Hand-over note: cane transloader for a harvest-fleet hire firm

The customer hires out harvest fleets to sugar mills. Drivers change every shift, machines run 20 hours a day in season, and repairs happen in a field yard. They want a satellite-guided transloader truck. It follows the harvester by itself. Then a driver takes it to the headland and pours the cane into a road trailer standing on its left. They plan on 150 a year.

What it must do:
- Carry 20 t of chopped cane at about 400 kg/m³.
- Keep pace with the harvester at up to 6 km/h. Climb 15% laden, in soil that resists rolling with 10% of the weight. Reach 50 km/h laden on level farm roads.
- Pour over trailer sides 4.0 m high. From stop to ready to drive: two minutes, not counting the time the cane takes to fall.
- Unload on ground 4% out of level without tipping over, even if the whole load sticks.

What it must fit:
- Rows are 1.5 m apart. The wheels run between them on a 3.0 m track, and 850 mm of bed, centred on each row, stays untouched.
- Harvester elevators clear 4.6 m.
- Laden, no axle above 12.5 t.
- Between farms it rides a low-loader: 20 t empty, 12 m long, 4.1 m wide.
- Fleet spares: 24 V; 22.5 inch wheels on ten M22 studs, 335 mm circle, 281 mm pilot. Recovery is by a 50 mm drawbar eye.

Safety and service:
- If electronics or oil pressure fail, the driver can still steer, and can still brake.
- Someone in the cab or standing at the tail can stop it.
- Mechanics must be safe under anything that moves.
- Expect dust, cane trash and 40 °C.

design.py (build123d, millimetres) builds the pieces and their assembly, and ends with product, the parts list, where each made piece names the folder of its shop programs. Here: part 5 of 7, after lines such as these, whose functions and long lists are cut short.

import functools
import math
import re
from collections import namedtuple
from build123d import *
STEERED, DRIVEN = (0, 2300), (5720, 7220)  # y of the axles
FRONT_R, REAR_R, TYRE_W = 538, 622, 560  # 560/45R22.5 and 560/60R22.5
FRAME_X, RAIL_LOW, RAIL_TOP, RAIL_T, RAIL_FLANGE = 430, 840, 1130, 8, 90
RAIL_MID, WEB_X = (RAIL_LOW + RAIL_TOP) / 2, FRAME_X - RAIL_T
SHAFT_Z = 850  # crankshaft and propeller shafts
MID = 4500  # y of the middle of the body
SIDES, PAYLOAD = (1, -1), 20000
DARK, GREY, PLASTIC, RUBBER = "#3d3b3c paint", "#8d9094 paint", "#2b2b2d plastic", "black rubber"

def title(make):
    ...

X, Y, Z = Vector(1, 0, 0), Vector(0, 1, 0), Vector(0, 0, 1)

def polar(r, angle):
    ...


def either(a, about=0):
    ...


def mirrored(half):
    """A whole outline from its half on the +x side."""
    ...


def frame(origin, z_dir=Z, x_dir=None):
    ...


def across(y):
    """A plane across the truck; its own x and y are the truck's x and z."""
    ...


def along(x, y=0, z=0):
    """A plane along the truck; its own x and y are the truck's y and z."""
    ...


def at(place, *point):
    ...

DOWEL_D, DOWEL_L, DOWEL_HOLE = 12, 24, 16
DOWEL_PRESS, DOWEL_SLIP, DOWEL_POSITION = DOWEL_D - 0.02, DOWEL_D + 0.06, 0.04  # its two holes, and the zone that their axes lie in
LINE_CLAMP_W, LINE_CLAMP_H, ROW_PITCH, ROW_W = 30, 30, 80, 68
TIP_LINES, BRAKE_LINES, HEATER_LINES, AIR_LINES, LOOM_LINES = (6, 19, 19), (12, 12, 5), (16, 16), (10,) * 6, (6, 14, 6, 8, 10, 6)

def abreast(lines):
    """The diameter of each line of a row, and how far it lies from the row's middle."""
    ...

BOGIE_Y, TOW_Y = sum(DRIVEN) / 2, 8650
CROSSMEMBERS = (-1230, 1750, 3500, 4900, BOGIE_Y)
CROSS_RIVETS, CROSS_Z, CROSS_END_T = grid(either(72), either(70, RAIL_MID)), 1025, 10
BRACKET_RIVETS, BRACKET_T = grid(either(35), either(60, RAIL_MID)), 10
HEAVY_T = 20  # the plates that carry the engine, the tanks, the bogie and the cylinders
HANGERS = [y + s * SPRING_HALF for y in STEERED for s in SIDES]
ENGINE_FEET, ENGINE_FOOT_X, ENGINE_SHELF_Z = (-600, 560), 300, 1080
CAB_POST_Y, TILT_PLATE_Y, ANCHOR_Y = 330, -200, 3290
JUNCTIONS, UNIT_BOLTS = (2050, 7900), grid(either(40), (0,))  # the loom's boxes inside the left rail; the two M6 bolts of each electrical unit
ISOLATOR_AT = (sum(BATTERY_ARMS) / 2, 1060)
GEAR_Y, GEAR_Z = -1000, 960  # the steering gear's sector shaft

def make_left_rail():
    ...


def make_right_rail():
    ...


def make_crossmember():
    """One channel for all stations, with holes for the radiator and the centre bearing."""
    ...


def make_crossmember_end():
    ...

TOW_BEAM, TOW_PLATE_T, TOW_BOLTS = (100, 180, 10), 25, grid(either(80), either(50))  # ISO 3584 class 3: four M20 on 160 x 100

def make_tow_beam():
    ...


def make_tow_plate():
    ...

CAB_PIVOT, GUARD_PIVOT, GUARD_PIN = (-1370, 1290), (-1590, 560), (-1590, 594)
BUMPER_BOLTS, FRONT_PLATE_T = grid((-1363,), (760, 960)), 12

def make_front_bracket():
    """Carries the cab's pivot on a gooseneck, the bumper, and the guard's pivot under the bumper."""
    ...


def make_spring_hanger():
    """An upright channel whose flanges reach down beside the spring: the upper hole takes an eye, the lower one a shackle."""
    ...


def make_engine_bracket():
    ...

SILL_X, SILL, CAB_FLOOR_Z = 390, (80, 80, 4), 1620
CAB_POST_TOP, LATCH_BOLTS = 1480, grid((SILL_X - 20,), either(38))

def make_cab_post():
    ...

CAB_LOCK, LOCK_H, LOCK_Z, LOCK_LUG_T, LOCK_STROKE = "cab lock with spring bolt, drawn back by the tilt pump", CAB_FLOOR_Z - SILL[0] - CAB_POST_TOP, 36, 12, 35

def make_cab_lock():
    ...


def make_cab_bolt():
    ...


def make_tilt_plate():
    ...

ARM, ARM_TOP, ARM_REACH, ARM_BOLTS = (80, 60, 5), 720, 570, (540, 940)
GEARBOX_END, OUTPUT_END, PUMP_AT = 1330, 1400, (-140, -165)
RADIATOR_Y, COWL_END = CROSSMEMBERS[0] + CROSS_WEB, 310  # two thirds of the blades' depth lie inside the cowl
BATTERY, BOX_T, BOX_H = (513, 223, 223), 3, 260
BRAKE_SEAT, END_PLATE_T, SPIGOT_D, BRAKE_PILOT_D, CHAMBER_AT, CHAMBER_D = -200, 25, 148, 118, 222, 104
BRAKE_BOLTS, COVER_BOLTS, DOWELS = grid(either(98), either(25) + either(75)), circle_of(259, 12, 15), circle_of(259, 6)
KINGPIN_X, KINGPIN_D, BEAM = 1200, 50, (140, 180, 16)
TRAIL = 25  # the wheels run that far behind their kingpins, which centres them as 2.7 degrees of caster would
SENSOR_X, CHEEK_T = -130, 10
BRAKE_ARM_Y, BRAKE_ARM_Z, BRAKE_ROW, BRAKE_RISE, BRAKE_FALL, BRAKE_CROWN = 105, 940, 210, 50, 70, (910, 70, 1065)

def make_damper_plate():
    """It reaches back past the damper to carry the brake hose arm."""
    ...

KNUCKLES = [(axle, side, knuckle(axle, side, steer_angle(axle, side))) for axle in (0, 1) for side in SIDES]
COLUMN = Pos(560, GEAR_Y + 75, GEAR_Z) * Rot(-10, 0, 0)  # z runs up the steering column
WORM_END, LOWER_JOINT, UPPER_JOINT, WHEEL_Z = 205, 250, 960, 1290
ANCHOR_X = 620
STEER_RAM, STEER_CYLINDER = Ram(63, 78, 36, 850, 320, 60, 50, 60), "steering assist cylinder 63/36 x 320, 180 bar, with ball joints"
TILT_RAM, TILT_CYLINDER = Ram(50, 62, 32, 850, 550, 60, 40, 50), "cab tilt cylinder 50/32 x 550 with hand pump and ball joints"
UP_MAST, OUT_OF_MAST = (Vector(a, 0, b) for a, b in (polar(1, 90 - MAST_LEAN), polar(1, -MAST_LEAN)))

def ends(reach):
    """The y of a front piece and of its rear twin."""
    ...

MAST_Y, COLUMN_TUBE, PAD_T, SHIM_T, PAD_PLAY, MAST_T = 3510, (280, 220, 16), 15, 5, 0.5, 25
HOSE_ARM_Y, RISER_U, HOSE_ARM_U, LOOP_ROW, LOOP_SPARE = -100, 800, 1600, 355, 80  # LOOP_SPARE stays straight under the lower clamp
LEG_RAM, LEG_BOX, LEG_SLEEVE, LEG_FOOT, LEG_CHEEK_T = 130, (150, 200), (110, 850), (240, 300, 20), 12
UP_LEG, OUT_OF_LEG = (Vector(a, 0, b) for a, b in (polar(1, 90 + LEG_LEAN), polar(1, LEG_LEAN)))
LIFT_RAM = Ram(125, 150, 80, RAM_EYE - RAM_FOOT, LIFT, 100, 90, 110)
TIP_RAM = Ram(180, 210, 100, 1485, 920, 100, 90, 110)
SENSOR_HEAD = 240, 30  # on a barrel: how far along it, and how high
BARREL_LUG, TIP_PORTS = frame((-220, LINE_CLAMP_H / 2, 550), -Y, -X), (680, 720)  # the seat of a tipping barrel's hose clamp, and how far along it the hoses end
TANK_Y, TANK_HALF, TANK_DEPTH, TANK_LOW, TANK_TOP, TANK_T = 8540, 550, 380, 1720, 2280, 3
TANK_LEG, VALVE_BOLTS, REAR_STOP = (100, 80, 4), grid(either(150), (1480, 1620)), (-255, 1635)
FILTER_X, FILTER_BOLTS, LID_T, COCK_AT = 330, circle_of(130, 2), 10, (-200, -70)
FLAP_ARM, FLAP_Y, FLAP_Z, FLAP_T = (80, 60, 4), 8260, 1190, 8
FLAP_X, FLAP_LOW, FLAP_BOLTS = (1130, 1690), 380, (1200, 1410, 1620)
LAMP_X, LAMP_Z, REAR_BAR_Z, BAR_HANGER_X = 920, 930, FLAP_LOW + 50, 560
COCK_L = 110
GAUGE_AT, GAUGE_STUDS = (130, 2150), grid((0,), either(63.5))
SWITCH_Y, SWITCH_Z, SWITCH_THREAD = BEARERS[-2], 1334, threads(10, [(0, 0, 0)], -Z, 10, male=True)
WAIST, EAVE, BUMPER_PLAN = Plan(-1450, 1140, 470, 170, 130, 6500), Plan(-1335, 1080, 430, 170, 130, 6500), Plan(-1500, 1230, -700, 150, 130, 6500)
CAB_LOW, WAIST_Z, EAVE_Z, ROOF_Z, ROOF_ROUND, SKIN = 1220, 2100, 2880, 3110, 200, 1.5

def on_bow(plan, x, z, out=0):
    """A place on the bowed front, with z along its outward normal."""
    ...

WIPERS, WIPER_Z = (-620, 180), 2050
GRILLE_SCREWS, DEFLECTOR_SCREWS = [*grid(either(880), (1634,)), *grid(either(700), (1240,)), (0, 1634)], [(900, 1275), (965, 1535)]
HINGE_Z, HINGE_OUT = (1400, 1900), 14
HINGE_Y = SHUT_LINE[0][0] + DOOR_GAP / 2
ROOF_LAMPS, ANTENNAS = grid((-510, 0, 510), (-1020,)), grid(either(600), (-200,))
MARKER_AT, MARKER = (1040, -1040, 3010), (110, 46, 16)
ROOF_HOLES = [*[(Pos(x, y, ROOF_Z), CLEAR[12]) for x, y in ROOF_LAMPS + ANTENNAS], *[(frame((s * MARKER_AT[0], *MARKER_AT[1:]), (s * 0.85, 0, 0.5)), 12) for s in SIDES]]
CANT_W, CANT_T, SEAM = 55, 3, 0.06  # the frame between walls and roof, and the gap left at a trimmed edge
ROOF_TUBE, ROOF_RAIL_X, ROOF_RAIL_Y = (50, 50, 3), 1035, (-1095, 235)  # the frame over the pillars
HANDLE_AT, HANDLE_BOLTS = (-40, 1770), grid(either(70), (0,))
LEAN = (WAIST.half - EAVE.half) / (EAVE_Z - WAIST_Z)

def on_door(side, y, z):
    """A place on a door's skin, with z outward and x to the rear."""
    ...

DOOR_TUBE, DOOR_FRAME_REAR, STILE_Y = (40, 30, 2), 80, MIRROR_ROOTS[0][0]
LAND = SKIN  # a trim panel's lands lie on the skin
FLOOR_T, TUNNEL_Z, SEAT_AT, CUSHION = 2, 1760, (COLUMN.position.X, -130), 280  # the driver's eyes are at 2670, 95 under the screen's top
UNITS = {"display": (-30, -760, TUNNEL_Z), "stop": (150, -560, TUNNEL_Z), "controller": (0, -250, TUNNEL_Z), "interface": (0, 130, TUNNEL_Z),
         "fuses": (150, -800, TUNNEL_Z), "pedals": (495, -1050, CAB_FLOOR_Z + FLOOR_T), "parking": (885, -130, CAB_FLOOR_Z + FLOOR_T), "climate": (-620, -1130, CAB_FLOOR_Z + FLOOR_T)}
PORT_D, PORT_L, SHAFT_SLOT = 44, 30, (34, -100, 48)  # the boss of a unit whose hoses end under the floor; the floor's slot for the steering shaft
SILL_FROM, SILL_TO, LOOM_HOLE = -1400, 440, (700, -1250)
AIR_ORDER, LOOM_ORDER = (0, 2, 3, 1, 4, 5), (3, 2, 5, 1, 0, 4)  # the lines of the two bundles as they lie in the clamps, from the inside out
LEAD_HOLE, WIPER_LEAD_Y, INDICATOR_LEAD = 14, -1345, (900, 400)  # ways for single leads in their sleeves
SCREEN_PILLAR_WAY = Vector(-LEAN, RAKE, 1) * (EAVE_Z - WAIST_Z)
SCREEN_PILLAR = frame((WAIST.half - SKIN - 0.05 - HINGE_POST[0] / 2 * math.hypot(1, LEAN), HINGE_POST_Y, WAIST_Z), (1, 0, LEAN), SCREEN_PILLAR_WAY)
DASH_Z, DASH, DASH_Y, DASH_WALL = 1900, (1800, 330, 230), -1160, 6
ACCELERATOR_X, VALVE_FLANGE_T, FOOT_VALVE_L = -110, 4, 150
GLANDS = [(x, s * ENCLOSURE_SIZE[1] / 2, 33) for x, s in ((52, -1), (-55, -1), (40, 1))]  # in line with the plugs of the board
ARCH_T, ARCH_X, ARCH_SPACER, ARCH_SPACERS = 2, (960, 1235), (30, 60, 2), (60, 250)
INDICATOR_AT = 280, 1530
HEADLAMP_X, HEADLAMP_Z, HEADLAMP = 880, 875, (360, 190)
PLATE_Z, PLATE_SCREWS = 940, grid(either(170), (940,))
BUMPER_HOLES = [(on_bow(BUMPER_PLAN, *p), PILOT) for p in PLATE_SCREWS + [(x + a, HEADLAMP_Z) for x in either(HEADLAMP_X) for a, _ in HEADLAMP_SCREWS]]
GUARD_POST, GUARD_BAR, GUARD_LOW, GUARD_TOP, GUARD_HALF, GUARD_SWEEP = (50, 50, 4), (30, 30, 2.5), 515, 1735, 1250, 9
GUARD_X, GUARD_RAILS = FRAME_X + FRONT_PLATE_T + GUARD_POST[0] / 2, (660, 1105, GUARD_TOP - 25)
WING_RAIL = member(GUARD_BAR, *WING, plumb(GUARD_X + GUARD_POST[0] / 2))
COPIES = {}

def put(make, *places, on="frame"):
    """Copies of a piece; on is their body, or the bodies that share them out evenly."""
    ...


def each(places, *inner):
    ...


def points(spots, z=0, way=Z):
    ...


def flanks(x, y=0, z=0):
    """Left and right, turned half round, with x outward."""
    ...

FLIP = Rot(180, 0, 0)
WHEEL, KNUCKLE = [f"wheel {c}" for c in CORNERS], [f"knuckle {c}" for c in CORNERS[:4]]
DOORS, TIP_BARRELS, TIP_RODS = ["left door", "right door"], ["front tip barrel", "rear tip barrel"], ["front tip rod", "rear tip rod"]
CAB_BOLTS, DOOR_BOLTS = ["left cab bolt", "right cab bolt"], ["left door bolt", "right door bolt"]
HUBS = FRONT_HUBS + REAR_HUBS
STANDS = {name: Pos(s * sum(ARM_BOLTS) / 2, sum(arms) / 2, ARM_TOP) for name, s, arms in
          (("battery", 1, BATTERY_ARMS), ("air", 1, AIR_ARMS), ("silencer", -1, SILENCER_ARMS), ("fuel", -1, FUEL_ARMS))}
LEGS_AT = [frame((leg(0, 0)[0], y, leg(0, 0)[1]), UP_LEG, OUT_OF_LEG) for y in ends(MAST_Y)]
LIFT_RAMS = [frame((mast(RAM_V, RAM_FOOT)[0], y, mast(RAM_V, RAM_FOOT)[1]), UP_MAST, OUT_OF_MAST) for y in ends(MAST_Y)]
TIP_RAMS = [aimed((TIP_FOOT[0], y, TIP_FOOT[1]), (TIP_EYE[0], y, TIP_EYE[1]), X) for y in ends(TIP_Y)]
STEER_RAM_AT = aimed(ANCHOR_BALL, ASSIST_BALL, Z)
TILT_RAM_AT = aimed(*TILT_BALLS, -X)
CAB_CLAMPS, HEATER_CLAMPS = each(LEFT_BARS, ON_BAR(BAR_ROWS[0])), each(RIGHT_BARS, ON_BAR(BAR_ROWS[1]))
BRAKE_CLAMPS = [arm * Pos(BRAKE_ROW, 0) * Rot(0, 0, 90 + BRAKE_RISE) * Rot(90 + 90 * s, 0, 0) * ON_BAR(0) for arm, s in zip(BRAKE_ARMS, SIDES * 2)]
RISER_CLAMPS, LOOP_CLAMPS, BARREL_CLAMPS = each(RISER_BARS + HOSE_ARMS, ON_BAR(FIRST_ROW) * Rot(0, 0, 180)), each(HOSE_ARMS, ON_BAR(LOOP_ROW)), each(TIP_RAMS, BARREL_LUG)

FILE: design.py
LINE_CLAMPS = RISER_CLAMPS + LOOP_CLAMPS + BARREL_CLAMPS + CAB_CLAMPS + HEATER_CLAMPS + BRAKE_CLAMPS
TIP_CLAMP_ON, TILT_CLAMP_ON = ["frame"] * len(RISER_CLAMPS + LOOP_CLAMPS) + TIP_BARRELS, ["cab", "frame"]
FLAPS = [frame((s * sum(FLAP_X) / 2, FLAP_Y + FLAP_ARM[1] / 2, 0), Y, -X) for s in SIDES]
FLAP_FIXINGS = each(FLAPS, *[Pos(x - sum(FLAP_X) / 2, z) for x in FLAP_BOLTS for z in (FLAP_Z, REAR_BAR_Z)])
LAMP_PLATES = [frame((s * LAMP_X, FLAP_Y + FLAP_ARM[1] / 2 + 2, LAMP_Z), Y, -X) for s in SIDES]
LEGS_Y = either(110, TANK_Y)
VALVE_Y = LEGS_Y[1] + TANK_LEG[1] / 2 + 8
GAUGE = along(TANK_HALF + TANK_T, TANK_Y + GAUGE_AT[0], GAUGE_AT[1])
REAR_STOP_AT = frame((REAR_STOP[0], VALVE_Y, REAR_STOP[1]), Y, X)
HINGES = [Pos(s * (WAIST.half + HINGE_OUT), HINGE_Y, z) * Rot(0, 90 - 90 * s, 0) for s in SIDES for z in HINGE_Z]
UNITS_AT = {name: Pos(spot) for name, spot in UNITS.items()}
UNIT_SCREWS = [p for name, place in UNITS_AT.items() for p in each([place], *points(UNIT_BOLTS, -FLOOR_T - VALVE_FLANGE_T * (name == "pedals"), -Z))]
JOINTS_AT = [COLUMN * Pos(0, 0, z) for z in (LOWER_JOINT, UPPER_JOINT)]
WINDOW_FRAMES = [frame((s * (WAIST.half - SKIN), 0, WAIST_Z), (1, 0, s * LEAN), Y) * Pos(0, 0, -s * DOOR_TUBE[1] / 2) for s in SIDES]
SCREEN_PILLARS = [SCREEN_PILLAR, Rot(0, 0, 180) * frame(*[Vector(v.X, -v.Y, v.Z) for v in (SCREEN_PILLAR.position + SCREEN_PILLAR_WAY, Vector(-1, 0, -LEAN), -SCREEN_PILLAR_WAY)])]
INDICATORS = [frame((s * (ARCH_X[1] + ARCH_T), *INDICATOR_AT), s * X, Y) for s in SIDES]
ROOF_FRAME_Z = EAVE_Z + SEAM + CANT_T + ROOF_TUBE[0] / 2
ISOLATOR, JUNCTION_BOXES = along(FRAME_X, *ISOLATOR_AT), [frame((WEB_X, y, CROSS_Z), -X, Y) for y in JUNCTIONS]
CAB_LOCKS, HANDLES = flanks(FRAME_X, CAB_POST_Y, CAB_POST_TOP), [on_door(s, *HANDLE_AT) for s in SIDES]
GUARD_PIN_AT, COCKS = along(GUARD_X + GUARD_POST[0] / 2, *GUARD_PIN), each(flanks(0, TANK_Y, TANK_LOW), Pos(*COCK_AT))
SEATS = [Pos(s * SEAT_AT[0], SEAT_AT[1], CAB_FLOOR_Z + FLOOR_T) for s in SIDES]
WINGS = [Pos(0, 0, z) * Rot(0, 90 - 90 * s, 0) * WING_RAIL.place for s in SIDES for z in GUARD_RAILS]
TRIM_SCREWS = [*[on_bow(WAIST, *p, LAND) for p in GRILLE_SCREWS + mirrored(DEFLECTOR_SCREWS)],
               *[place * Pos(0, 0, SKIN if k < len(PLATE_SCREWS) else 6) for k, (place, _) in enumerate(BUMPER_HOLES)]]


# ---------------------------------------------------------------- what meets what, and the order of assembly
def names(piece):
    return [copy.name for copy in COPIES[piece]]


@functools.cache
def bounds(make):
    box = make().bounding_box()
    return tuple(zip(box.min, box.max))


@functools.cache
def axes(name):
    """A copy's origin and its own x, y and z."""
    piece, number = name.rsplit("-", 1)
    plane = Plane(COPIES[piece][int(number) - 1].place)
    return [tuple(v) for v in (plane.origin, plane.x_dir, plane.y_dir, plane.z_dir)]


def span(copy, way):
    """From where to where a copy's box reaches along a way."""
    start, *parts = (sum(a * b for a, b in zip(v, way)) for v in axes(copy.name))
    return [start + sum(end(part * b for b in pair) for part, pair in zip(parts, bounds(copy.make))) for end in (min, max)]


def meet(p, q):
    """Whether the boxes of two copies touch."""
    spans = ((span(p, way), span(q, way)) for copy in (p, q) for way in axes(copy.name)[1:])
    return p is not q and all(a[0] < b[1] + 0.7 and b[0] < a[1] + 0.7 for a, b in spans)


def joins(how, table):
    """Each piece of the table is joined to the pieces listed with it, wherever their copies meet."""
    return [[p.name, q.name, how] for piece, others in table.items() for other in others.split(", ") for p in COPIES[piece] for q in COPIES[other]
            if p.body == q.body and (piece != other or p.name < q.name) and meet(p, q)]


# Ways to come from: along the copy's own z, from its side of the truck, or from its end of the body
OWN, BEHIND = (lambda c: Vector(axes(c.name)[3])), (lambda c: -OWN(c))
OUT, IN = (lambda c: X * math.copysign(1, sum(span(c, (1, 0, 0))))), (lambda c: -OUT(c))
END = lambda c: Y * math.copysign(1, sum(span(c, (0, 1, 0))) - 2 * MID)
FROM_TRUNNION = lambda c: Y * math.copysign(1, c.place.position.Y - BOGIE_Y)
FROM_AXLE = lambda c: min((Vector(0, c.place.position.Y - y, c.place.position.Z - REAR_R) for y in DRIVEN), key=lambda v: v.length).normalized()
Fit = namedtuple("Fit", "pieces way travel to only singly", defaults=(OWN, 0, None, (), False))
Aside = namedtuple("Aside", "label rows way travel to only pushes", defaults=(OWN, 300, None, (), None))


def waiting(row, there, left):
    """The copies that a row takes: those numbered in only, or else those that meet what is there, or the piece named by to."""
    first, hosts = row, [c for c in there if row.to in (None, title(c.make))]
    while isinstance(first, Aside):
        first = first.rows[0]
    return [c for k, c in enumerate(COPIES[first.pieces.split(", ")[0]], 1) if c.name in left and (k in row.only if row.only else any(meet(c, host) for host in hosts))]


def assemble(seed, rows, left):
    """The steps that build those rows onto the seed, and the copies that they take."""
    steps, there = [], []
    for row in rows:
        way_of = lambda c: row.way(c) if callable(row.way) else row.way
        while ready := (waiting(row, there, left) if there else [seed]):
            first, way, travel = ready[0], way_of(ready[0]), row.travel
            path = isinstance(way, list)
            if isinstance(row, Aside):
                label = f"{row.label} {first.name.rsplit('-', 1)[1]}"
                inner, group = assemble(first, row.rows, left)
                steps, taken = [*steps, {"group": label, "steps": inner}], ["@" + label]
            else:
                group, (low, high) = [first], span(first, way[0] if path else way)
                for piece in row.pieces.split(", ")[1:]:  # the other parts of a bought unit
                    group += [c for c in COPIES[piece] if c.name in left and c not in group and any(meet(c, part) for part in group)]
                for c in ready[1:] if len(group) == 1 and not row.singly else []:
                    group += [c] * (way_of(c) == way and not any(meet(c, other) for other in group))
                taken, travel = [c.name for c in group], travel or round(min(high - low, 300)) + 10
                left -= set(taken)
            how = {"path": [xyz(move) for move in way]} if path else {"from": xyz(way), "travel": travel}
            if isinstance(row, Aside) and row.pushes:
                how["aside"] = row.pushes
            steps.append({"put": taken, **how} if there else {"put": taken})
            there += group
            if row is rows[0]:
                break
    return steps, there


def all_from(way, pieces):
    return [Fit(piece, way) for piece in pieces.split(", ")]


def by_door(up, back=0):
    """The path of what goes into the cab, from its place out through the nearer door opening."""
    moves = [Vector(0, back, up)] if up > 100 else [Z * up, Y * back]
    return lambda c: [*(move for move in moves if move.length), X * (-2200 if span(c, (1, 0, 0))[1] < 0 else 2200)]


def screwed(to, *pieces):
    return [Fit(piece, OWN, to=to) for piece in pieces]


def pinned_in(pin, to, shim="Pin shim", washer="End washer"):
    return [Fit(pin, OWN, to=to), Fit(shim, to=pin), Fit(washer, to=pin), Fit("Bolt M20x35", to=washer)]


def stub_axle(spindle):
    """The spindle is welded into its plate while the plate's back is open."""
    return Aside(spindle.lower(), [Fit("Spindle plate"), Fit(spindle)], OWN, 100)


def wheel_end(hub):
    rows = [Fit(hub), Fit("Hub flange", BEHIND, 130), Fit("Bearing cup, Bearing cone", BEHIND, 70), Fit("Hub seal", BEHIND), Fit("Brake drum", BEHIND)]
    return [Fit("Brake", OWN, 400), *screwed("Brake", "Bolt M16x35"), Aside(hub.lower(), rows, OWN, 380)]


STEERED_AXLE = [
    Fit("Axle beam"), Fit("Kingpin boss", OUT), *all_from(OWN, "Beam cheek, Sensor cheek, Spring pad"), Fit("Damper lug", Z),
    *all_from(OWN, "Kingpin bush, Grease nipple, Front bump stop"), Fit("Thrust washer", -Z), Fit("Kingpin shim", to="Kingpin boss"),
    Aside("knuckle", [Fit("Track lug"), stub_axle("Front spindle"), *all_from(Z, "Steering lug, Upper lug")], OUT, 480),
    *pinned_in("Kingpin", "Kingpin boss", "Kingpin shim"), Fit("Sensor target", Z), *screwed("Sensor target", "Bolt M6x16"),
    Fit("Angle sensor", Z), Fit("Bolt M6x16"), Fit("Track stud, Track rod, Track stud", Z, 250),
    *wheel_end("Front hub"), Fit("Cone washer", OWN, 60), Fit("Spindle nut", OWN, 60), Fit("Hub cap"),
    Fit("Front spring", Z), Fit("U bolt", Z), Fit("Spring clamp", -Z, 60), *screwed("Spring clamp", "U bolt nut"),
]
PLANET_CARRIER = [
    Fit("Planet carrier"), *all_from(BEHIND, "Carrier post, Carrier ring"),
    Aside("planet", [Fit("Planet gear"), Fit("Needle bearing"), Fit("Planet washer", to="Needle bearing")], FROM_AXLE, 110), Fit("Planet pin", BEHIND),
]
DRIVE_AXLE = [
    Fit("Drive head, Input shaft, Bevel pinion, Crown wheel"),
    Aside("axle arm", [Fit("Axle flange"), Fit("Axle tube", OUT), Fit("Rod lug", -Z), Fit("Spring seat", Z), stub_axle("Rear spindle")], OUT, 100),
    Fit("Bolt M20x70", OWN, 72, "Axle flange", singly=True), Fit("Rear bump stop", Z), *wheel_end("Rear hub"), Aside("ring gear", [Fit("Ring carrier"), Fit("Ring gear")], OWN, 150),
    Fit("Spindle nut", OWN, 120), Fit("Half shaft", OWN, 1750), Fit("Sun gear"), Aside("reduction case", [Fit("Reduction case"), Fit("Dowel")], OWN, 170),
    Aside("planet carrier", PLANET_CARRIER, OWN, 130), Fit("Oil plug"), Fit("Bolt M10x180"),
]
UNDER_SPRINGS = lambda c: [FROM_TRUNNION(c) * 200, Z * -700]
BOGIE = [
    Fit("Reaction rod", FROM_TRUNNION, 120), *screwed("Trunnion plate", "Rod bolt"), *screwed("Trunnion cheek", "Rod nut"),
    Fit("Bogie spring", OUT), Fit("Large end washer"), *screwed("Large end washer", "Bolt M20x55"),
    Aside("drive axle", DRIVE_AXLE, UNDER_SPRINGS, only=(1,)), Fit("Inter axle shaft", Y, 1400), Aside("drive axle", DRIVE_AXLE, UNDER_SPRINGS, only=(2,)), Fit("Rod bolt"), Fit("Rod nut"),
]
# The frame is riveted whole before anything is hung on it
RIVETED_FRAME = [
    Fit("Left rail"), Aside("crossmember", [Fit("Crossmember end"), *all_from(-X, "Crossmember, Tow beam, Crossmember end"), Fit("Tow plate", Y)], -X, 150), Fit("Right rail", -X),
    Fit("Engine bracket", IN), *all_from(OUT, "Spring hanger, Tilt plate"), Aside("anchor", [Fit("Anchor plate"), Fit("Anchor lug", X)], X, 100),
    Aside("trunnion", [Fit("Trunnion"), Fit("Trunnion cheek", OUT, 250), Fit("Trunnion plate", OUT, 160)], -Z, 700, only=(1,)),
    Aside("cab side", [Fit("Front bracket"), *all_from(OUT, "Guard stop, Clamp bar, Step arm, Step plate, Step tread, Fender"), Fit("Fender arm", Z), Fit("Cab post", IN)], OUT, 900),
    Aside("tank arm", [Fit("Arm plate"), Fit("Tank arm", OUT)], OUT, 100), Aside("damper mount", [Fit("Damper plate"), *all_from(OUT, "Damper lug, Brake hose arm")], OUT, 100),
    *all_from(OWN, "Rivet 16x18, Rivet 16x20, Rivet 16x28, Rivet 16x30, Rivet 16x38"),
]
SUBFRAME = [
    Fit("Outrigger"), Fit("Subframe rail", Z), Fit("Outrigger", Z), *all_from(Z, "Subframe cross, Subframe tail"), Fit("Tie plate", OUT),
    Aside("mast", [Fit("Mast flange"), *all_from(OUT_OF_MAST, "Mast back, Mast tie, Mast flange"), *all_from(END, "Mast rib, Mast eye, Pin holder"), Fit("Leg cheek", OUT_OF_MAST)], OUT_OF_MAST),
    Fit("Safety pin", lambda c: [OWN(c) * 400, END(c) * 400]),
    Fit("Mast gusset", Y), Fit("Lift foot", Z), *all_from(-OUT_OF_MAST, "Riser bar, Mast hose arm"),
    *all_from(OUT_OF_MAST, "Side rail, Lower side post, Upper side post, Upper side brace, Lower side brace"),
    Fit("Switch pad", X), *all_from(Z, "Tank leg, Tank shell"), *all_from(OUT, "Tank end, Gauge end, Level gauge"), Fit("Nut M12", OWN, 300), Fit("Tank cock", -Z, 60),
    *all_from(Z, "Tank lid, Oil filter"),
    *screwed("Oil filter", "Bolt M10x20"), Fit("Tank hood", -Y, 400), *all_from(Y, "Valve plate, Valve block"), *screwed("Valve plate", "Bolt M10x25"),
    Fit("Flap arm", OUT), *all_from(OWN, "Lamp plate, Tail lamp, Stop button, Bolt M6x16, Bin switch, Rest pad"),
    Fit("Leg sleeve, Leg ram", OUT_OF_LEG, 300), *screwed("Leg cheek", "Bolt M20x35"), *all_from(OWN, "Tip hose clamp, Bolt M6x40"),
]
CARRIAGE = [
    Fit("Lower carriage tube"), Fit("Lower carriage tube", END), *all_from(END, "Inner tip foot, Tip beam"), Fit("Outer tip foot", END, 80),
    *all_from(UP_MAST, "Carriage strut, Upper carriage tube"),
    Fit("Carriage diagonal", OUT_OF_MAST), Fit("Lift column", END), *all_from(UP_MAST, "Column cap, Head web, Head plate"), Fit("Pivot boss", OWN, 320),
    *all_from(OWN, "Pad shim, Wear pad, Pad screw"),
    Fit("Tip barrel, Tip rod", -OUT_OF_MAST), *pinned_in("Cylinder pin", "Inner tip foot"), *all_from(OWN, "Tip hose clamp, Bolt M6x40"),
]
BIN = [
    Fit("Bin sill"), Fit("Bin sill", END), Fit("Floor bearer", X), *all_from(Z, "Bin floor, Wall rib"), Fit("Bin wall", -OUT_OF_MAST + Z),
    *all_from(OUT_OF_MAST, "Shelf rib, Band rib"), Fit("Right post", Z), Fit("Rim rail", Z), Fit("Flare post", Z), Fit("Rim rail", Z),
    *all_from(-X, "Side diagonal, Side strut"),
    Fit("Side mesh", X), Fit("Flare sheet", X), Fit("End wall", END), Fit("End beam", Z), Fit("Band end", END), Fit("Bay sheet", END),
    Aside("bin lever", [Fit("Pivot sleeve"), Fit("Bin cheek", END, 300, only=()), Fit("Cheek spacer", Z), Fit("Pivot race, Pivot ball", OWN, 190), Fit("Grease nipple")], END, 600, only=(1, 2)),
    Aside("end frame", [Fit("End rim"), *all_from(OWN, "End post, Bay post, Bay rail, Right belt, Left belt, End brace, Crest post, Crest rail, Right crest, Left crest"),
                        *all_from(lambda c: -END(c), "End mesh, Crest sheet")], END, 200),
]
DOOR_ROWS = lambda side: [Fit(f"{side} door"), *all_from(IN, "Hinge stile, Window sill, Front stile, Rear stile, Window head, Door liner"), Fit(f"{side} mirror", OUT), Fit("Bolt M10x20", OWN, 80)]
BY_WINDOW = lambda c: [Y * -20, IN(c) * 110, Vector(0, -450, 700), OUT(c) * 300]
CAB = [
    Fit("Cab floor"), *all_from(-Z, "Cab sill, Floor beam, Cab hinge lug, Cab lock lug, Tilt lug, Arch spacer, Wheel arch"), *all_from(OUT, "Clamp bar, Arch face, Hinge post"),
    *all_from(Z, "Pillar foot, Lower pillar, Upper pillar, Screen pillar"),
    Fit("Front panel", -Y, 400), Fit("Rear panel", Y, 400), Fit("Dash shelf", Y), *all_from(Z, "Cant rail, Roof rail, Roof bow"), Fit("Screen header", -Y, 300), Fit("Roof", Z),
    *all_from(Z, "Visor, Work lamp, Antenna"), Fit("Nut M12", OWN, 700, "Roof"), *all_from(OUT, "Left marker, Right marker"), Fit("Indicator"), Fit("Nut M12", OWN, 60, "Indicator"),
    *all_from(-Y, "Windscreen seal, Windscreen"), Fit("Wiper"), Fit("Wiper motor", lambda c: [OWN(c) * 500, OUT(c) * 2200]),
    Fit("Dashboard", by_door(20, 400)),
    Aside("interface", [Fit("Interface box"), Fit("Valve board", Z, 60), Fit("Board screw", Z, 60), Fit("Interface lid"), Fit("Lid screw")], by_door(20, -400)),
    *(Fit(unit, by_door(20)) for unit in ("Navigation controller", "Stop button", "Display", "Fuse box", "Pedals")), *all_from(-Z, "Grommet, Foot valve"),
    Fit("Climate unit", by_door(45, 300)), Fit("Seat", by_door(20, -230), singly=True), Fit("Parking valve", by_door(45)),
    Fit("Steering column, Steering wheel, Steering shaft, Steering tube, Steering cross, Steering yoke", by_door(*polar(520, 80)[::-1])),
    Fit("Bolt M10x25", OWN, 100, "Seat"), *screwed("Steering column", "Bolt M10x20"), Fit("Bolt M6x16"), *all_from(OWN, "Cab line clamp, Heater hose clamp, Bolt M6x40"),
    Fit("Rear window", Y), *all_from(-Y, "Grille, Left deflector, Right deflector"),
    *(Fit("Trim screw", to=to) for to in ("Grille", "Left deflector", "Right deflector")),
    Fit("Left door seal", IN, 40), Fit("Right door seal", IN, 40), Aside("left door", DOOR_ROWS("Left"), X), Aside("right door", DOOR_ROWS("Right"), -X), Fit("Hinge leaf, Hinge strap", OUT),
    Fit("Door lock, Door bolt", BY_WINDOW), Fit("Door handle, Thumb slide", OWN, 60), Fit("Handle screw"), *all_from(OUT, "Left window seal, Left door glass, Right window seal, Right door glass"),
]
TRUCK = [
    *RIVETED_FRAME, *all_from(OWN, "Master switch, Junction box"), *(Fit("Bolt M6x16", OWN, 150, to) for to in ("Master switch", "Junction box")),
    Aside("steering gear", [Fit("Steering gear, Pitman arm, Steering worm"), Fit("Drag stud, Drag link, Drag stud", X, 60)], Z, 600), Fit("Bolt M16x35", OWN, 150, "Steering gear"),
    Aside("relay", [Fit("Relay bracket, Relay lever"), Fit("Drag stud, Rear drag link, Drag stud", X, 60)], Z, 600), Fit("Bolt M16x35", OWN, 150, "Relay bracket"),
    Fit("Radiator", Z, 500), *screwed("Radiator", "Bolt M12x30"),
    Fit("Engine, Gearbox, Gearbox output, Cooling fan", [Y * 70, Z * 700]), *screwed("Engine bracket", "Bolt M16x40"), Fit("Hydraulic pump", Y, 60),
    Fit("Bolt M12x30", [Y * 260, Z * -500], to="Hydraulic pump", singly=True), *BOGIE,
    Fit("Propeller shaft, Centre bearing", -Z, 400), Fit("Bolt M12x30", OWN, 150, "Centre bearing"), Fit("Tow coupling", Y), *screwed("Tow coupling", "Bolt M20x55"),
    Fit("Bolt M14x30", singly=True),
    Aside("steered axle", STEERED_AXLE, -Z, 700, only=(1, 2)), Fit("Bolt M20x160"), *screwed("Bolt M20x160", "Nut M20"),
    Fit("Damper", OUT, 150), Fit("Bolt M20x55", OWN, 150, "Damper"), *all_from(OWN, "Brake hose clamp, Cab line clamp, Heater hose clamp, Bolt M6x40"),
    Fit("Relay stud, Relay rod, Relay stud", X, 60), Fit("Steering stud, Steering barrel, Steering rod, Steering stud", Z, 100),
    Fit("Cab lock, Cab bolt", Z), Fit("Air cleaner", OUT), *screwed("Cab post", "Bolt M10x25"),
    Aside("subframe", SUBFRAME, Z, 600), *screwed("Tie plate", "Bolt M16x40"), Fit("Nut M16", OWN, 120, "Bolt M16x40", singly=True),
    Fit("Bar hanger", Y), Fit("Rear bar", Y), *all_from(OWN, "Mudflap, Flap strip"), *screwed("Flap strip", "Bolt M10x30"), Fit("Nut M10", lambda c: [OWN(c) * 75, OUT(c) * 700]),
    *all_from(OUT, "Fuel tank, Silencer, Air reservoirs"),
    Aside("battery box", [Fit("Battery tray"), Fit("Battery", Z), Aside("battery cover", [Fit("Battery cover"), Fit("Extinguisher", Z), Fit("Bolt M10x20"), Fit("Battery block", -Z)], Z)], X, 650),
    Fit("Bolt M12x30", OWN, 120), Fit("Nut M12"),
    Aside("carriage", CARRIAGE, UP_MAST, 2900, only=(1,)), Fit("Lift barrel, Lift rod", -OUT_OF_MAST), *pinned_in("Cylinder pin", "Lift foot"), *pinned_in("Cylinder pin", "Head plate"),
    Aside("bin", BIN, UP_MAST, 2400, only=(1,)), Fit("Pivot shim"), Fit("Pivot pin", OWN, 520), *screwed("Pivot pin", "Bolt M10x30"), *pinned_in("Cylinder pin", "Bin cheek"),

    Aside("cab", CAB, [Vector(0, *polar(40, 80)), Z * 1800], pushes={f"Cab bolt-{k + 1}": [-s * LOCK_STROKE, 0, 0] for k, s in enumerate(SIDES)}),
    Fit("Cab shim", -Z, 80), Fit("Bolt M20x55"), Fit("Nut M20", to="Bolt M20x55"),
    Fit("Pinch bolt", OWN, 200), Fit("Tilt stud, Tilt barrel, Tilt rod, Tilt stud", -X, 240),
    Aside("bumper", [Fit("Bumper"), Fit("Bumper stay", Y), *all_from(-Y, "Left headlamp, Right headlamp, Number plate"), Fit("Trim screw")], -Y, 500),
    *screwed("Bumper stay", "Bolt M16x45"), Fit("Nut M16"),
    Aside("guard", [Fit("Guard post"), Fit("Guard rail", -Y), Fit("Guard post", OUT), Fit("Wing rail", -Y), Fit("Wing post", OUT)], -Y, 200), Fit("Bolt M20x90"), Fit("Nut M20"),
    Fit("Guard pin"),
    Fit("Front rim, Front tyre", OWN, 600), Fit("Rear rim, Rear tyre", OWN, 600), Fit("Wheel nut", OWN, 50),
]

WELDS = {
    "Crossmember end": "Crossmember, Tow beam", "Tow beam": "Tow plate", "Arm plate": "Tank arm", "Anchor plate": "Anchor lug",
    "Front bracket": "Guard stop, Step arm", "Step plate": "Step arm, Step tread, Fender", "Fender arm": "Fender, Cab post",
    "Axle beam": "Beam cheek, Sensor cheek, Spring pad, Damper lug", "Damper plate": "Damper lug", "Kingpin boss": "Beam cheek, Sensor cheek",
    "Spindle plate": "Front spindle, Rear spindle, Track lug, Steering lug, Upper lug", "Axle tube": "Axle flange, Rod lug, Spring seat, Spindle plate",
    "Hub flange": "Front hub, Rear hub", "Trunnion": "Trunnion plate, Trunnion cheek", "Carrier post": "Planet carrier, Carrier ring", "Ring gear": "Ring carrier",
    "Subframe rail": "Subframe rail, Subframe cross, Outrigger, Tie plate, Switch pad", "Outrigger": "Subframe tail, Mast flange, Mast gusset, Lift foot",
    "Subframe tail": "Tie plate, Tank leg, Flap arm", "Mast back": "Mast rib, Mast eye, Pin holder",
    "Mast flange": "Mast back, Mast tie, Mast gusset, Lift foot, Side rail, Lower side brace, Leg cheek",
    "Side rail": "Side rail, Lower side post, Upper side post, Upper side brace, Lower side brace",
    "Tank shell": "Tank shell, Tank leg, Tank end, Gauge end, Tank lid, Tank cock", "Tank lid": "Tank end, Gauge end, Tank hood", "Valve plate": "Tank leg", "Flap arm": "Lamp plate, Bar hanger", "Rear bar": "Bar hanger",
    "Lift column": "Tip beam, Upper carriage tube, Column cap", "Tip beam": "Inner tip foot, Outer tip foot", "Head plate": "Column cap, Pivot boss", "Head web": "Column cap, Head plate",
    "Lower carriage tube": "Lower carriage tube, Inner tip foot, Carriage strut, Carriage diagonal", "Upper carriage tube": "Upper carriage tube, Carriage strut, Carriage diagonal",
    "Bin sill": "Bin sill, Floor bearer, Right post, Side diagonal, Side strut, End wall", "Floor bearer": "Bin floor, Wall rib", "Bin floor": "Bin floor, End wall, End beam",
    "Bin wall": "Bin wall, Wall rib, Shelf rib, Band rib, End wall", "Band rib": "Shelf rib, Rim rail",
    "Rim rail": "Rim rail, Right post, Flare post, End rim, Right belt, Band end, Side diagonal, Side strut", "Flare sheet": "Flare sheet, Flare post", "Right post": "Side mesh, Bay rail, End brace",
    "End wall": "End beam, Bay sheet, Bin cheek", "Bin cheek": "Pivot sleeve, Cheek spacer",
    "Bay rail": "Bay sheet, Bay post, End post, End brace", "End post": "Right belt, Left belt, End mesh", "Bay post": "Left belt, Bay sheet, End mesh",
    "End rim": "End post, Bay post, Crest post, Right crest, Left crest, Crest sheet, End mesh", "Crest rail": "Crest post, Right crest, Left crest, Crest sheet",
    "Cab floor": "Cab sill, Front panel, Rear panel, Pillar foot, Arch spacer, Floor beam", "Pillar foot": "Lower pillar", "Cab sill": "Cab hinge lug, Tilt lug, Cab lock lug, Floor beam",
    "Wheel arch": "Arch spacer, Arch face",
    "Rear panel": "Lower pillar, Upper pillar", "Upper pillar": "Lower pillar", "Front panel": "Dash shelf, Hinge post, Screen pillar, Hinge leaf",
    "Cant rail": "Front panel, Screen header, Rear panel, Upper pillar, Screen pillar, Roof rail, Roof", "Screen pillar": "Hinge post", "Roof rail": "Roof bow",
    **dict.fromkeys(("Left door", "Right door"), "Door liner, Hinge strap, Hinge stile, Window sill, Front stile, Rear stile, Window head"),
    "Hinge stile": "Window sill, Door liner", "Front stile": "Window sill, Window head", "Rear stile": "Window sill, Window head",
    "Clamp bar": "Front bracket, Cab hinge lug", "Brake hose arm": "Damper plate", **dict.fromkeys(("Riser bar", "Mast hose arm"), "Mast flange"),
    "Bumper": "Bumper stay", "Guard post": "Guard rail, Wing rail", "Wing rail": "Wing post",
}
RIVETED = "Left rail, Right rail, Crossmember end, Front bracket, Spring hanger, Engine bracket, Cab post, Tilt plate, Arm plate, Anchor plate, Trunnion plate, Damper plate"
RIVETS = {f"Rivet 16x{grip}": RIVETED for grip in (18, 20, 28, 30, 38)}
PRESS_FITS = {
    "Kingpin boss": "Kingpin bush", "Pivot sleeve": "Pivot race", "Front hub": "Bearing cup, Hub seal, Hub cap", "Rear hub": "Bearing cup, Hub seal",
    "Planet pin": "Planet carrier, Carrier ring", "Planet gear": "Needle bearing", "Reduction case": "Dowel",
}
BONDS = {
    "Windscreen seal": "Front panel, Screen header, Windscreen", "Rear panel": "Rear window", "Left window seal": "Left door, Left door glass",
    "Right window seal": "Right door, Right door glass", "Dash shelf": "Dashboard", "Subframe rail": "Rest pad", "Battery cover": "Battery block", "Roof": "Left marker, Right marker",
    **dict.fromkeys(("Left door seal", "Right door seal"), "Lower pillar, Upper pillar, Cab floor"),
}


# ---------------------------------------------------------------- joints
def xyz(point):
    return [round(a, 4) + 0 for a in point]


def dowelled(register_d, register_z, *faces):
    """The tolerances of a piece with dowel holes in those faces (z, way in); its datums are the first face, the register and the first hole."""
    holes = [xyz((x, y, z + way * DOWEL_L / 4)) for z, way in faces for x, y in DOWELS]
    seat = (*polar(math.hypot(*DOWELS[0]), 180 / len(DOWELS)), faces[0][0])
    return {"general": "ISO 2768-mK", "datums": [xyz(seat), xyz((register_d / 2, 0, register_z)), holes[0]],
            "features": [{"at": hole, "size": "H7", "position": DOWEL_POSITION} for hole in holes]}


def joint(name, kind, on, moves, place, axis, **more):
    return {"name": name, "type": kind, "on": on, "moves": moves, "at": xyz(place), "axis": xyz(axis), **more}


def z_of(place):
    return at(place, 0, 0, 1) - place.position


def ball_loop(one, other, place):
    return {"between": [one, other], "at": xyz(place), "axis": [0, 0, 1], "type": "ball"}


def drive(name, fixed, moving, rated, peak, speed, **more):
    return {"joint": name, "by": [fixed, moving], "rated": rated, "peak": peak, "speed": speed, **more}


# ---------------------------------------------------------------- cables and hoses
def cable(d, finish, *run):
    """A cable round the corners of its run, and through its places along their z; a body's name stands before the points that it carries."""
    body, stops, ways = "frame", [], {}
    for item in run:
        if isinstance(item, str):
            body = item
        elif isinstance(item, Location):
            ways[len(stops)] = z_of(item)
            stops.append((body, item.position))
        else:
            stops.append((body, Vector(item)))
    legs = [b - a for (_, a), (_, b) in zip(stops, stops[1:])]
    through = [(*stops[0], ways.get(0, legs[0]))]
    for k, (body, corner) in enumerate(stops[1:-1]):
        before, after = legs[k], legs[k + 1]
        room = min(before.length * (0.48 if k and k not in ways else 0.9), after.length * (0.48 if k < len(legs) - 2 and k + 2 not in ways else 0.9))
        reach = min(max(5 * d, 60) * math.tan(math.radians(before.get_angle(after) / 2)) + 5, room)
        through += [(body, corner, ways[k + 1])] if k + 1 in ways else [(body, corner - before.normalized() * reach, before), (body, corner + after.normalized() * reach, after)]
    through.append((*stops[-1], ways.get(len(legs), legs[-1])))
    return {"d": d, "finish": finish, "through": [[body, xyz(spot), xyz(way.normalized())] for body, spot, way in through]}


def moved(run, step):
    return [p if isinstance(p, str) else Vector(p) + step for p in run]


def twin(d, step, *run):
    """A hose and its return beside it."""
    return [cable(d, RUBBER, *moved(run, Vector(step) * s)) for s in SIDES]


def clamped(clamp, x, way=1):
    """Into and out of the clamp's bore at x, with or against its y."""
    return [clamp * frame((x, way * y, LINE_CLAMP_H / 2), way * Y) for y in either(LINE_CLAMP_W / 2)]


def tilt_loop(clamps, x, onward, way=1):
    """From the cab's clamp round the tilt axis to the frame's, and on to the next corner; the loop opens as the cab tilts."""
    upper, lower = (clamped(clamp, x, way) for clamp in clamps)
    a, b = upper[1].position, lower[0].position
    return [*upper, "frame", frame(((a.X + b.X) / 2, *CAB_PIVOT), b - a), *lower, at(lower[1], 0, 0, onward)]


def lift_loop(end, x):
    """Up a mast and over to the fixed end of the loop, then free, down and up again to the clamp on the tipping barrel."""
    low, high, fixed = (clamped(clamp, x, SIDES[end]) for clamp in (*RISER_CLAMPS[end::2], LOOP_CLAMPS[end]))
    moving = clamped(BARREL_CLAMPS[end], x, -1)
    a, b, c = high[1].position, fixed[0].position, moving[0].position
    crown, r = (a + b) / 2 + UP_MAST * (b - a).length / 2, (c.Y - b.Y) / 2
    return [at(low[0], 0, 0, -150), *low, *high, frame(crown, b - a), *fixed, TIP_BARRELS[end], frame(c - Y * r - UP_MAST * (abs(r) + LOOP_SPARE), Y * r), *moving]


def to_tip_barrel(end):
    """The runs of a tipping cylinder's lead and of its two hoses, from the foot of its mast."""
    wall, bores = -TIP_RAM.outside / 2, [x for _, x in abreast(TIP_LINES)]
    head, turn = wall - SENSOR_HEAD[1] / 2, TIP_PORTS[0] - 50
    lasts = [[(head, turn), (head, SENSOR_HEAD[0] + 25)], *([(wall, z)] for z in TIP_PORTS)]
    return [[*lift_loop(end, bore), *(at(TIP_RAMS[end], x, 0, z) for x, z in [(BARREL_LUG.position.X - bore, last[0][1]), *last])] for bore, last in zip(bores, lasts)]


def steering_loop(corner, x):
    """Through the clamp on the frame, then free, over the arch and into the brake chamber."""
    axle, side, place = KNUCKLES[corner]
    held, (run, drop) = clamped(BRAKE_CLAMPS[corner], x, side), polar(1, BRAKE_FALL)
    port = place * frame((x, 0, CHAMBER_AT + math.sqrt((CHAMBER_D / 2) ** 2 - TRAIL ** 2)), (run, 0, -drop))
    chord, (out, back, high) = port.position - held[1].position, BRAKE_CROWN
    return [at(held[0], 0, 0, -110), *held, frame((side * out, STEERED[axle] + back, high + x), (chord.X, chord.Y, 0)), KNUCKLE[corner], port]


def looms():
    red, pole_z = "red rubber", ARM_TOP + BOX_T + BATTERY[2]
    poles = [at(STANDS["battery"], -220, a + b, BOX_T + BATTERY[2] - 6) for a in either(BATTERY[1] / 2 + 0.5) for b in either(70)]
    starter, deck, lamp_stud = (280, 260, SHAFT_Z - 20), TUNNEL_Z + 35, ROOF_Z + SKIN - 22
    glands = [at(UNITS_AT["interface"], *g) for g in GLANDS]
    stop, navigator, display, fuses, pedals, parking, climate = (Vector(UNITS[name]) for name in ("stop", "controller", "display", "fuses", "pedals", "parking", "climate"))
    middle, rear = (Vector(360, y, CROSS_Z) for y in JUNCTIONS)

    def down(k):
        """Out of the cab through the floor, round the tilt loop and onto the left rail, as the k-th of the bundle."""
        dx, dy = polar(16, 60 * k)
        x, y = LOOM_HOLE[0] + dx, LOOM_HOLE[1] + dy
        _, bore = abreast(LOOM_LINES)[LOOM_ORDER.index(k)]
        return ["cab", (420 + dx, -900 + dy, deck), (x, y, deck), frame((x, y, CAB_FLOOR_Z - 5), -Z), *tilt_loop(CAB_CLAMPS, ROW_PITCH + bore, 120), (385 + dx, -880, 1170 + dy)]

    def to_sensor(y, *run):
        return cable(5, RUBBER, *run, (318, y - 150, 900), (318, y - 150, 560), (-900, y - 150, 560), (-960, y - 100, 680), (-1000, y, 680), (-KINGPIN_X - SENSOR_X + 10, y, 680))

    headlamps = [on_bow(BUMPER_PLAN, x, HEADLAMP_Z, -70).position for x in (HEADLAMP_X + 60, HEADLAMP_X - 60, -HEADLAMP_X)]
    return [
        cable(14, red, poles[0] - X * 9, (462, poles[0].Y, pole_z - 6), (462, poles[0].Y, ISOLATOR_AT[1]), at(ISOLATOR, -80, 0, 32)),
        cable(14, red, at(ISOLATOR, -20, -45, 22), (452, ISOLATOR_AT[0] - 20, 790), (300, 3800, 790), (300, 500, 800), starter),
        cable(14, RUBBER, poles[1] + Y * 9, poles[2] - Y * 9),
        cable(14, RUBBER, poles[3] - X * 9, (FRAME_X, poles[3].Y - 20, pole_z - 6)),
        cable(10, red, (250, -590, 1270), (315, -500, 1270), (315, -140, 1000), (315, 100, 920), (275, 200, 875)),
        cable(10, red, "cab", fuses + Vector(70, -20, 35), *down(0), (397, 640, 1185), (280, 720, 1140), (280, 800, 830), (280, 3800, 815), (452, ISOLATOR_AT[0] + 20, 810),
              at(ISOLATOR, 20, -45, 22)),
        cable(8, red, "cab", fuses + Vector(0, 80, 35), stop + Vector(0, -36, 35)),
        cable(8, red, "cab", stop + Vector(30, 36, 35), (180, -110, deck), (glands[0].X, -90, deck + 30), (glands[1].X, -60, glands[1].Z), glands[1] + Y * 16),
        cable(6, red, "cab", fuses + Vector(-60, 80, 35), (60, -600, deck), navigator + Vector(60, -85, 35)),
        cable(6, RUBBER, "cab", navigator + Vector(110, -60, 20), (300, -400, deck), (330, -560, deck), at(COLUMN, -220, 0, WHEEL_Z - 130), at(COLUMN, -85, 0, WHEEL_Z - 130)),
        cable(6, RUBBER, "cab", navigator + Vector(110, -75, 10), (300, -400, TUNNEL_Z + 10), (385, -880, 1680), pedals + Vector(ACCELERATOR_X, 130, 12), pedals + Vector(ACCELERATOR_X, 70, 12)),
        cable(6, RUBBER, "cab", navigator + Vector(GLANDS[0][0], 85, GLANDS[0][2]), glands[0] + Y * 16),
        cable(6, RUBBER, "cab", navigator + Vector(display.X, -85, 15), display + Vector(0, 35, 15)),
        cable(8, RUBBER, "cab", navigator + Vector(110, -40, 35), (260, -330, deck), *down(1), (385, -760, 1200), (260, -520, 1180), (165, -480, 1040)),
        cable(6, RUBBER, "cab", navigator + Vector(95, -85, 20), (95, -430, TUNNEL_Z + 20), stop + Vector(-30, 100, 20), stop + Vector(-30, 36, 20)),
        cable(6, RUBBER, "cab", stop + Vector(52, -20, 20), (290, -600, deck), *down(3)[:-1], (452, GEAR_Y - 30, 1150), (452, GEAR_Y, GEAR_Z + 130)),
        cable(6, red, "cab", stop + Vector(52, 0, 40), (310, -580, deck), *down(5), (370, -760, 1220), (260, -560, 1220), (165, -540, 1040)),
        cable(6, red, "cab", stop + Vector(52, 20, 20), (330, -520, TUNNEL_Z + 10), (420, -480, 1660), (parking.X, -480, 1660), parking + Vector(0, -35, 38)),
        cable(8, red, rear + Vector(-10, 60, 30), (300, 8200, CROSS_Z + 30), (-150, 8480, 1150), (REAR_STOP[0] + 30, VALVE_Y + 20, 1250), at(REAR_STOP_AT, 30, 36, 20)),
        cable(8, red, "cab", fuses + Vector(-70, -50, 35), (-300, -850, deck), (-330, climate.Y, deck), climate + Vector(210, 0, 170)),
        *[cable(6, RUBBER, "cab", fuses + Vector(-40, -80, 60), (fuses.X - 40, -1000, deck + 60), (x, -1200, deck + 60), (x, WIPER_LEAD_Y, deck + 60), (x, WIPER_LEAD_Y, DASH_Z + 60),
                at(on_bow(WAIST, x, WIPER_Z), 0, -45, -65)) for x in WIPERS],
        *[cable(5, RUBBER, "cab", fuses + Vector(s * 20, 80, 60), (fuses.X + s * 20, -660, 1870), (s * 260, -660, 1870), (s * 260, INDICATOR_LEAD[1], deck),
                *[(s * INDICATOR_LEAD[0], INDICATOR_LEAD[1], z) for z in (deck, INDICATOR_AT[1])], (s * 1100, *INDICATOR_AT), at(lamp, 0, 0, -22)) for s, lamp in zip(SIDES, INDICATORS)],
        cable(14, RUBBER, "cab", glands[2] - Y * 16, glands[2] + Y * 90, (240, 285, deck), (240, -660, deck), *down(2), (385, 640, 1170), (300, 720, 1130), (300, 800, CROSS_Z),
              (360, 1000, CROSS_Z), middle - Y * 60),
        cable(14, RUBBER, middle + Y * 60, rear - Y * 60),
        cable(14, RUBBER, rear + Y * 60, (360, 8200, CROSS_Z), (200, 8450, 1150), (110, VALVE_Y + 60, 1220), (110, VALVE_Y + 60, 1395)),
        *[cable(5, RUBBER, "cab", (s * 600, -200, ROOF_Z - 22), (s * 600, -200, 3000), (s * 900, 230, 2980), (s * 980, 260, 2820), (s * 1070, 220, deck), (s * 900, 360, deck), (s * 180, 360, deck),
                (s * 170, -230, deck), navigator + Vector(s * 110, 20, 35)) for s in SIDES],
        *[cable(5, RUBBER, "cab", (x, y, lamp_stud), (x, y, 3020), (900, -1010, 2980), (990, -1010, 2850), (1010, -1090, 2780), (1075, -1160, 2100), (1100, -1145, 1950), (1100, -1145, deck + 30), (fuses.X, -1120, deck + 30),
                fuses + Vector(0, -80, 50)) for x, y in ROOF_LAMPS],
        *[cable(4, RUBBER, "cab", hole.position, at(hole, 0, 0, -70), (s * 900, MARKER_AT[1], 2975), (s * 510, ROOF_LAMPS[0][1], 3000), (s * 510, ROOF_LAMPS[0][1], lamp_stud))
          for s, (hole, _) in zip(SIDES, ROOF_HOLES[-2:])],
        cable(6, RUBBER, "cab", fuses + Vector(70, -60, 35), *down(4)[:-1], (headlamps[0].X, -1090, 1160), (headlamps[0].X, -1260, HEADLAMP_Z), headlamps[0]),
        cable(6, RUBBER, headlamps[1], (headlamps[1].X, -1260, HEADLAMP_Z), (headlamps[1].X, -1370, 1150), (-HEADLAMP_X, -1370, 1150), (-HEADLAMP_X, -1260, HEADLAMP_Z), headlamps[2]),
        to_sensor(STEERED[0], middle + Vector(0, -40, -50), (360, JUNCTIONS[0] - 40, 900), (330, 700, 900), (330, 100, 900)),
        to_sensor(STEERED[1], middle - Z * 50, (360, JUNCTIONS[0], 900)),
        cable(6, RUBBER, middle + Vector(0, 40, -50), (360, JUNCTIONS[0] + 40, 880), (325, 4250, 880), (325, 4330, 800), (900, 4330, 800), (900, 4400, 870), (900, 4500, 870)),
        cable(5, RUBBER, rear + Vector(0, -40, -50), (310, JUNCTIONS[1] - 40, 880), (310, JUNCTIONS[1] - 100, 810), (470, SWITCH_Y + 840, 810), (470, SWITCH_Y + 840, 1200), (462, SWITCH_Y, 1230),
              (462, SWITCH_Y, SWITCH_Z - 25)),
        *[cable(6, RUBBER, rear + Vector(0, 20 + 20 * s, -50), (360, JUNCTIONS[1] + 20 + 20 * s, 910), (s * 300, 8200, 910), (s * 300, 8200, 800), (s * LAMP_X, 8200, 800), (s * LAMP_X, 8200, LAMP_Z),
                at(plate_at, 0, 0, 2)) for s, plate_at in zip(SIDES, LAMP_PLATES)],
    ]


def hoses():
    ports, pump = [Vector(x, VALVE_Y + 135, 1550) for x in (-110, 0, 110)], Vector(PUMP_AT[0], GEARBOX_END + 230, SHAFT_Z + PUMP_AT[1])
    assist = [(612, GEAR_Y + 85, 1020), (640, -850, 1020), (600, -700, 1260), (530, 700, 1300), (530, 790, 1440), (530, 1200, 1440), (560, 1380, 1200), (560, ANCHOR_Y - 150, 1200),
              (ANCHOR_X + 50, ANCHOR_Y - 170, 950)]
    found = [
        cable(38, RUBBER, at(COCKS[0], 0, 0, -COCK_L), at(COCKS[0], 0, 0, -COCK_L - 100), (-290, TANK_Y + COCK_AT[1], 900), (-290, 2200, 900), pump + Vector(0, 250, -25), pump - Z * 25),
        cable(22, RUBBER, pump + Z * 30, pump + Vector(0, 200, 30), (-220, 2100, 915), (-220, 8350, 915), (-270, 8560, 1250), (-300, VALVE_Y + 55, 1300), (-300, VALVE_Y + 55, 1550),
              (-190, VALVE_Y + 55, 1550)),
        cable(25, RUBBER, (190, VALVE_Y + 55, 1550), (FILTER_X, VALVE_Y + 85, 1550), (FILTER_X, VALVE_Y + 125, TANK_TOP + 60), (FILTER_X, TANK_Y + 50, TANK_TOP + 60)),
        cable(10, RUBBER, (-700, 3640, 820), (-700, 3500, 790), (-310, 3400, 790), (-310, 0, 790), (-190, -100, 850)),  # diesel
        *[cable(50, RUBBER, (x, RADIATOR_Y + 150, z), (x, -860, z), end) for x, z, end in ((-270, 1420, (-110, -760, 1380)), (270, 780, (150, -760, 800)))],
        cable(60, RUBBER, (-FRAME_X - BRACKET_T - 20, CAB_POST_Y + 275, 1450), (-290, CAB_POST_Y + 275, 1450), (-290, 100, 1270), (-270, -120, 1270)),  # intake
        cable(60, "stainless steel", (-165, 150, 1320), (-165, 300, 1320), (-40, 520, 1440), (-40, 1100, 1440), (-800, 1100, 1440), (-800, 1100, 1100)),  # lagged exhaust, 345 from the air cleaner
        *[cable(d, RUBBER, "cab", frame(Vector(UNITS["climate"]) + Vector(9 * s, 0, -PORT_L), -Z), *tilt_loop(HEATER_CLAMPS, bore, 80, -1),
                *moved([(-370, -950, 1330), (-370, -820, 1330), (-100, -820, 1330), (-100, -760, 1330)], X * 9 * s)) for s, (d, bore) in zip(SIDES, abreast(HEATER_LINES))],  # heater
        *[cable(13, RUBBER, *moved(assist, Z * 8 * s), "steering barrel", at(STEER_RAM_AT, 130 + 8 * s, 0, 200 + 10 * s), at(STEER_RAM_AT, STEER_RAM.outside / 2, 0, 200 + 10 * s)) for s in SIDES],
        cable(8, RUBBER, "tilt barrel", at(TILT_RAM_AT, 0, -TILT_RAM.outside / 2, 120), at(TILT_RAM_AT, 0, -130, 120), "frame", (-470, 150, 1400), (-290, 230, 1400),
              at(CAB_LOCKS[1], -140, 22, LOCK_Z)),
        cable(8, RUBBER, *[at(lock, -165, 0, LOCK_Z) for lock in CAB_LOCKS]),
        *twin(13, (0, 0, 8), (240, -420, 1180), (240, -520, 1200), (560, -700, 1200), (560, -780, 1000), (560, GEAR_Y + 130, 1000)),
        cable(12, "blue plastic", (270, -250, 1000), (325, -200, 960), (325, -130, 740), (260, 600, 700), (260, 4350, 790), (610, 4400, 790), (610, 4500, 870)),
    ]
    for k, (d, bore) in zip(AIR_ORDER, abreast(AIR_LINES)):  # feed and delivery of the foot valve's two circuits, and of the parking valve
        step, valve = Vector(11 * (k % 2) - 5.5, 0, 11 * (k // 2) - 11), Vector(UNITS["pedals" if k < 4 else "parking"])
        ports_at = [valve + Vector(0, -27, -95), valve + Vector(0, -45, -95)] if k < 4 else [valve - Z * PORT_L, valve - Z * 140, (700, -300, 1480), (640, -1000, 1490)]
        loop, run = tilt_loop(CAB_CLAMPS, bore, 50), [(480, -700, 1420), (480, 1200, 1420), (470, 1380, 1190), (470, 4400, 1190), (900, 4400, 1140), (900, 4500, 1140)]
        found.append(cable(d, "blue plastic", "cab", *moved(ports_at, step), at(loop[0], 0, 0, -70), *loop, *moved(run, step)))
    for k, port in enumerate(ports):  # legs, tipping, lifting: two hoses and the sensors' lead to each cylinder
        x = 520 + 60 * k
        trunk = [port + Vector(0, 110, -370 + 60 * k), (port.X, 8330, 1180 + 60 * k), (port.X + 120, 8240, 1430), (x, 8200, 1430), (x, 7800, 1430), (x, 7620, 1280)]
        for end, (s, y, prop, lift) in enumerate(zip(SIDES, ends(MAST_Y), LEGS_AT, LIFT_RAMS)):
            start = [*trunk, (x, 1380, 1280)] if s > 0 else trunk[:4]
            lead, tails = [*start, (x, y + (220 if s > 0 else 90), 1440)], ([], [])
            if k == 0:
                run = [*start, (x + 200, y + 250, 1330), (1600, y + 250, 1290)]
                hose_end, sensor_end = ([at(prop, 240, 0, z), at(prop, LEG_BOX[0] / 2 + 35, 0, z)] for z in (LEG_SLEEVE[1] - 65, LEG_SLEEVE[1] - 30))
            elif k == 1:
                run, hose_end = [*(lead if s > 0 else start[:-1]), (x, y + s * (HOSE_ARM_Y - 20), 1440)], []
                sensor_end, *tails = to_tip_barrel(end)
            else:
                run = lead
                hose_end, sensor_end = ([at(lift, -230, 0, z), at(lift, -LIFT_RAM.outside / 2 - high, 0, z)] for z, high in ((150, 0), SENSOR_HEAD))
            found += [cable(19 if k else 13, RUBBER, port + Z * 40 * way, port + Vector(0, 110 + 11 * way, 40 * way), *moved([*run, *hose_end], Y * 11 * way), *tail) for way, tail in zip(SIDES, tails)]
            found.append(cable(6, RUBBER, port - Y * 25, port + Y * 110, *moved(run, Z * 18), *sensor_end))
    for corner, (hub, y) in enumerate(zip(HUBS, [y for y in STEERED + DRIVEN for _ in SIDES])):  # service line, spring brake line and the speed sensor's lead to each brake
        s, by, z = math.copysign(1, hub.position.X), y + (-220 if y == DRIVEN[0] else 360), 790 if y in DRIVEN else 700
        to_hub = [(s * 450, by, 800), (s * 800, by, 800), at(hub, 0, CHAMBER_AT, BRAKE_SEAT - 260), at(hub, 0, CHAMBER_AT, BRAKE_SEAT - 130)]
        run = [(610, 4500, 850), (560, 4420, 740), (s * 285, 4420, 740), (s * 285, by, z), *(to_hub if y in DRIVEN else [(s * 400, by, 800), (s * 500, by, 800)])]
        found += [cable(d, RUBBER, *moved(run, Z * up), *(steering_loop(corner, bore) if y in STEERED else [])) for up, (d, bore) in zip((0, 13, 22), abreast(BRAKE_LINES))]
    return found


if __name__ == "__main__":
    assembly = Compound(children=[
        *put(make_left_rail, Pos(FRAME_X, 0, RAIL_MID)),  # Left rail
        *put(make_right_rail, Pos(-FRAME_X, 0, RAIL_MID)),  # Right rail
        *put(make_crossmember, *[Pos(0, y, CROSS_Z) for y in CROSSMEMBERS]),  # Crossmember
        *put(make_crossmember_end, *[along(s * (WEB_X - CROSS_END_T / 2), y, RAIL_MID) for y in (*CROSSMEMBERS, TOW_Y) for s in SIDES]),  # Crossmember end
        *put(make_tow_beam, Pos(CROSS_END_T - WEB_X, TOW_Y, RAIL_MID)),  # Tow beam
        *put(make_tow_plate, across(TOW_Y + (TOW_BEAM[0] + TOW_PLATE_T) / 2) * Pos(0, RAIL_MID) * FLIP),  # Tow plate
        *put(make_front_bracket, *[along(s * (FRAME_X + FRONT_PLATE_T / 2)) for s in SIDES]),  # Front bracket
        *put(make_spring_hanger, *[p for y in HANGERS for p in flanks(FRAME_X, y)]),  # Spring hanger
        *put(make_engine_bracket, *[p for y in ENGINE_FEET for p in flanks(WEB_X, y)]),  # Engine bracket
        *put(make_cab_post, *flanks(FRAME_X, CAB_POST_Y)),  # Cab post
        *put(make_cab_lock, *CAB_LOCKS),  # Cab lock
        *put(make_cab_bolt, *CAB_LOCKS, on=CAB_BOLTS),  # Cab bolt
        *put(make_tilt_plate, along(-FRAME_X - HEAVY_T / 2, TILT_PLATE_Y)),  # Tilt plate
        *put(make_damper_plate, *[along(s * (FRAME_X + BRACKET_T / 2), y) for y in STEERED for s in SIDES]),  # Damper plate
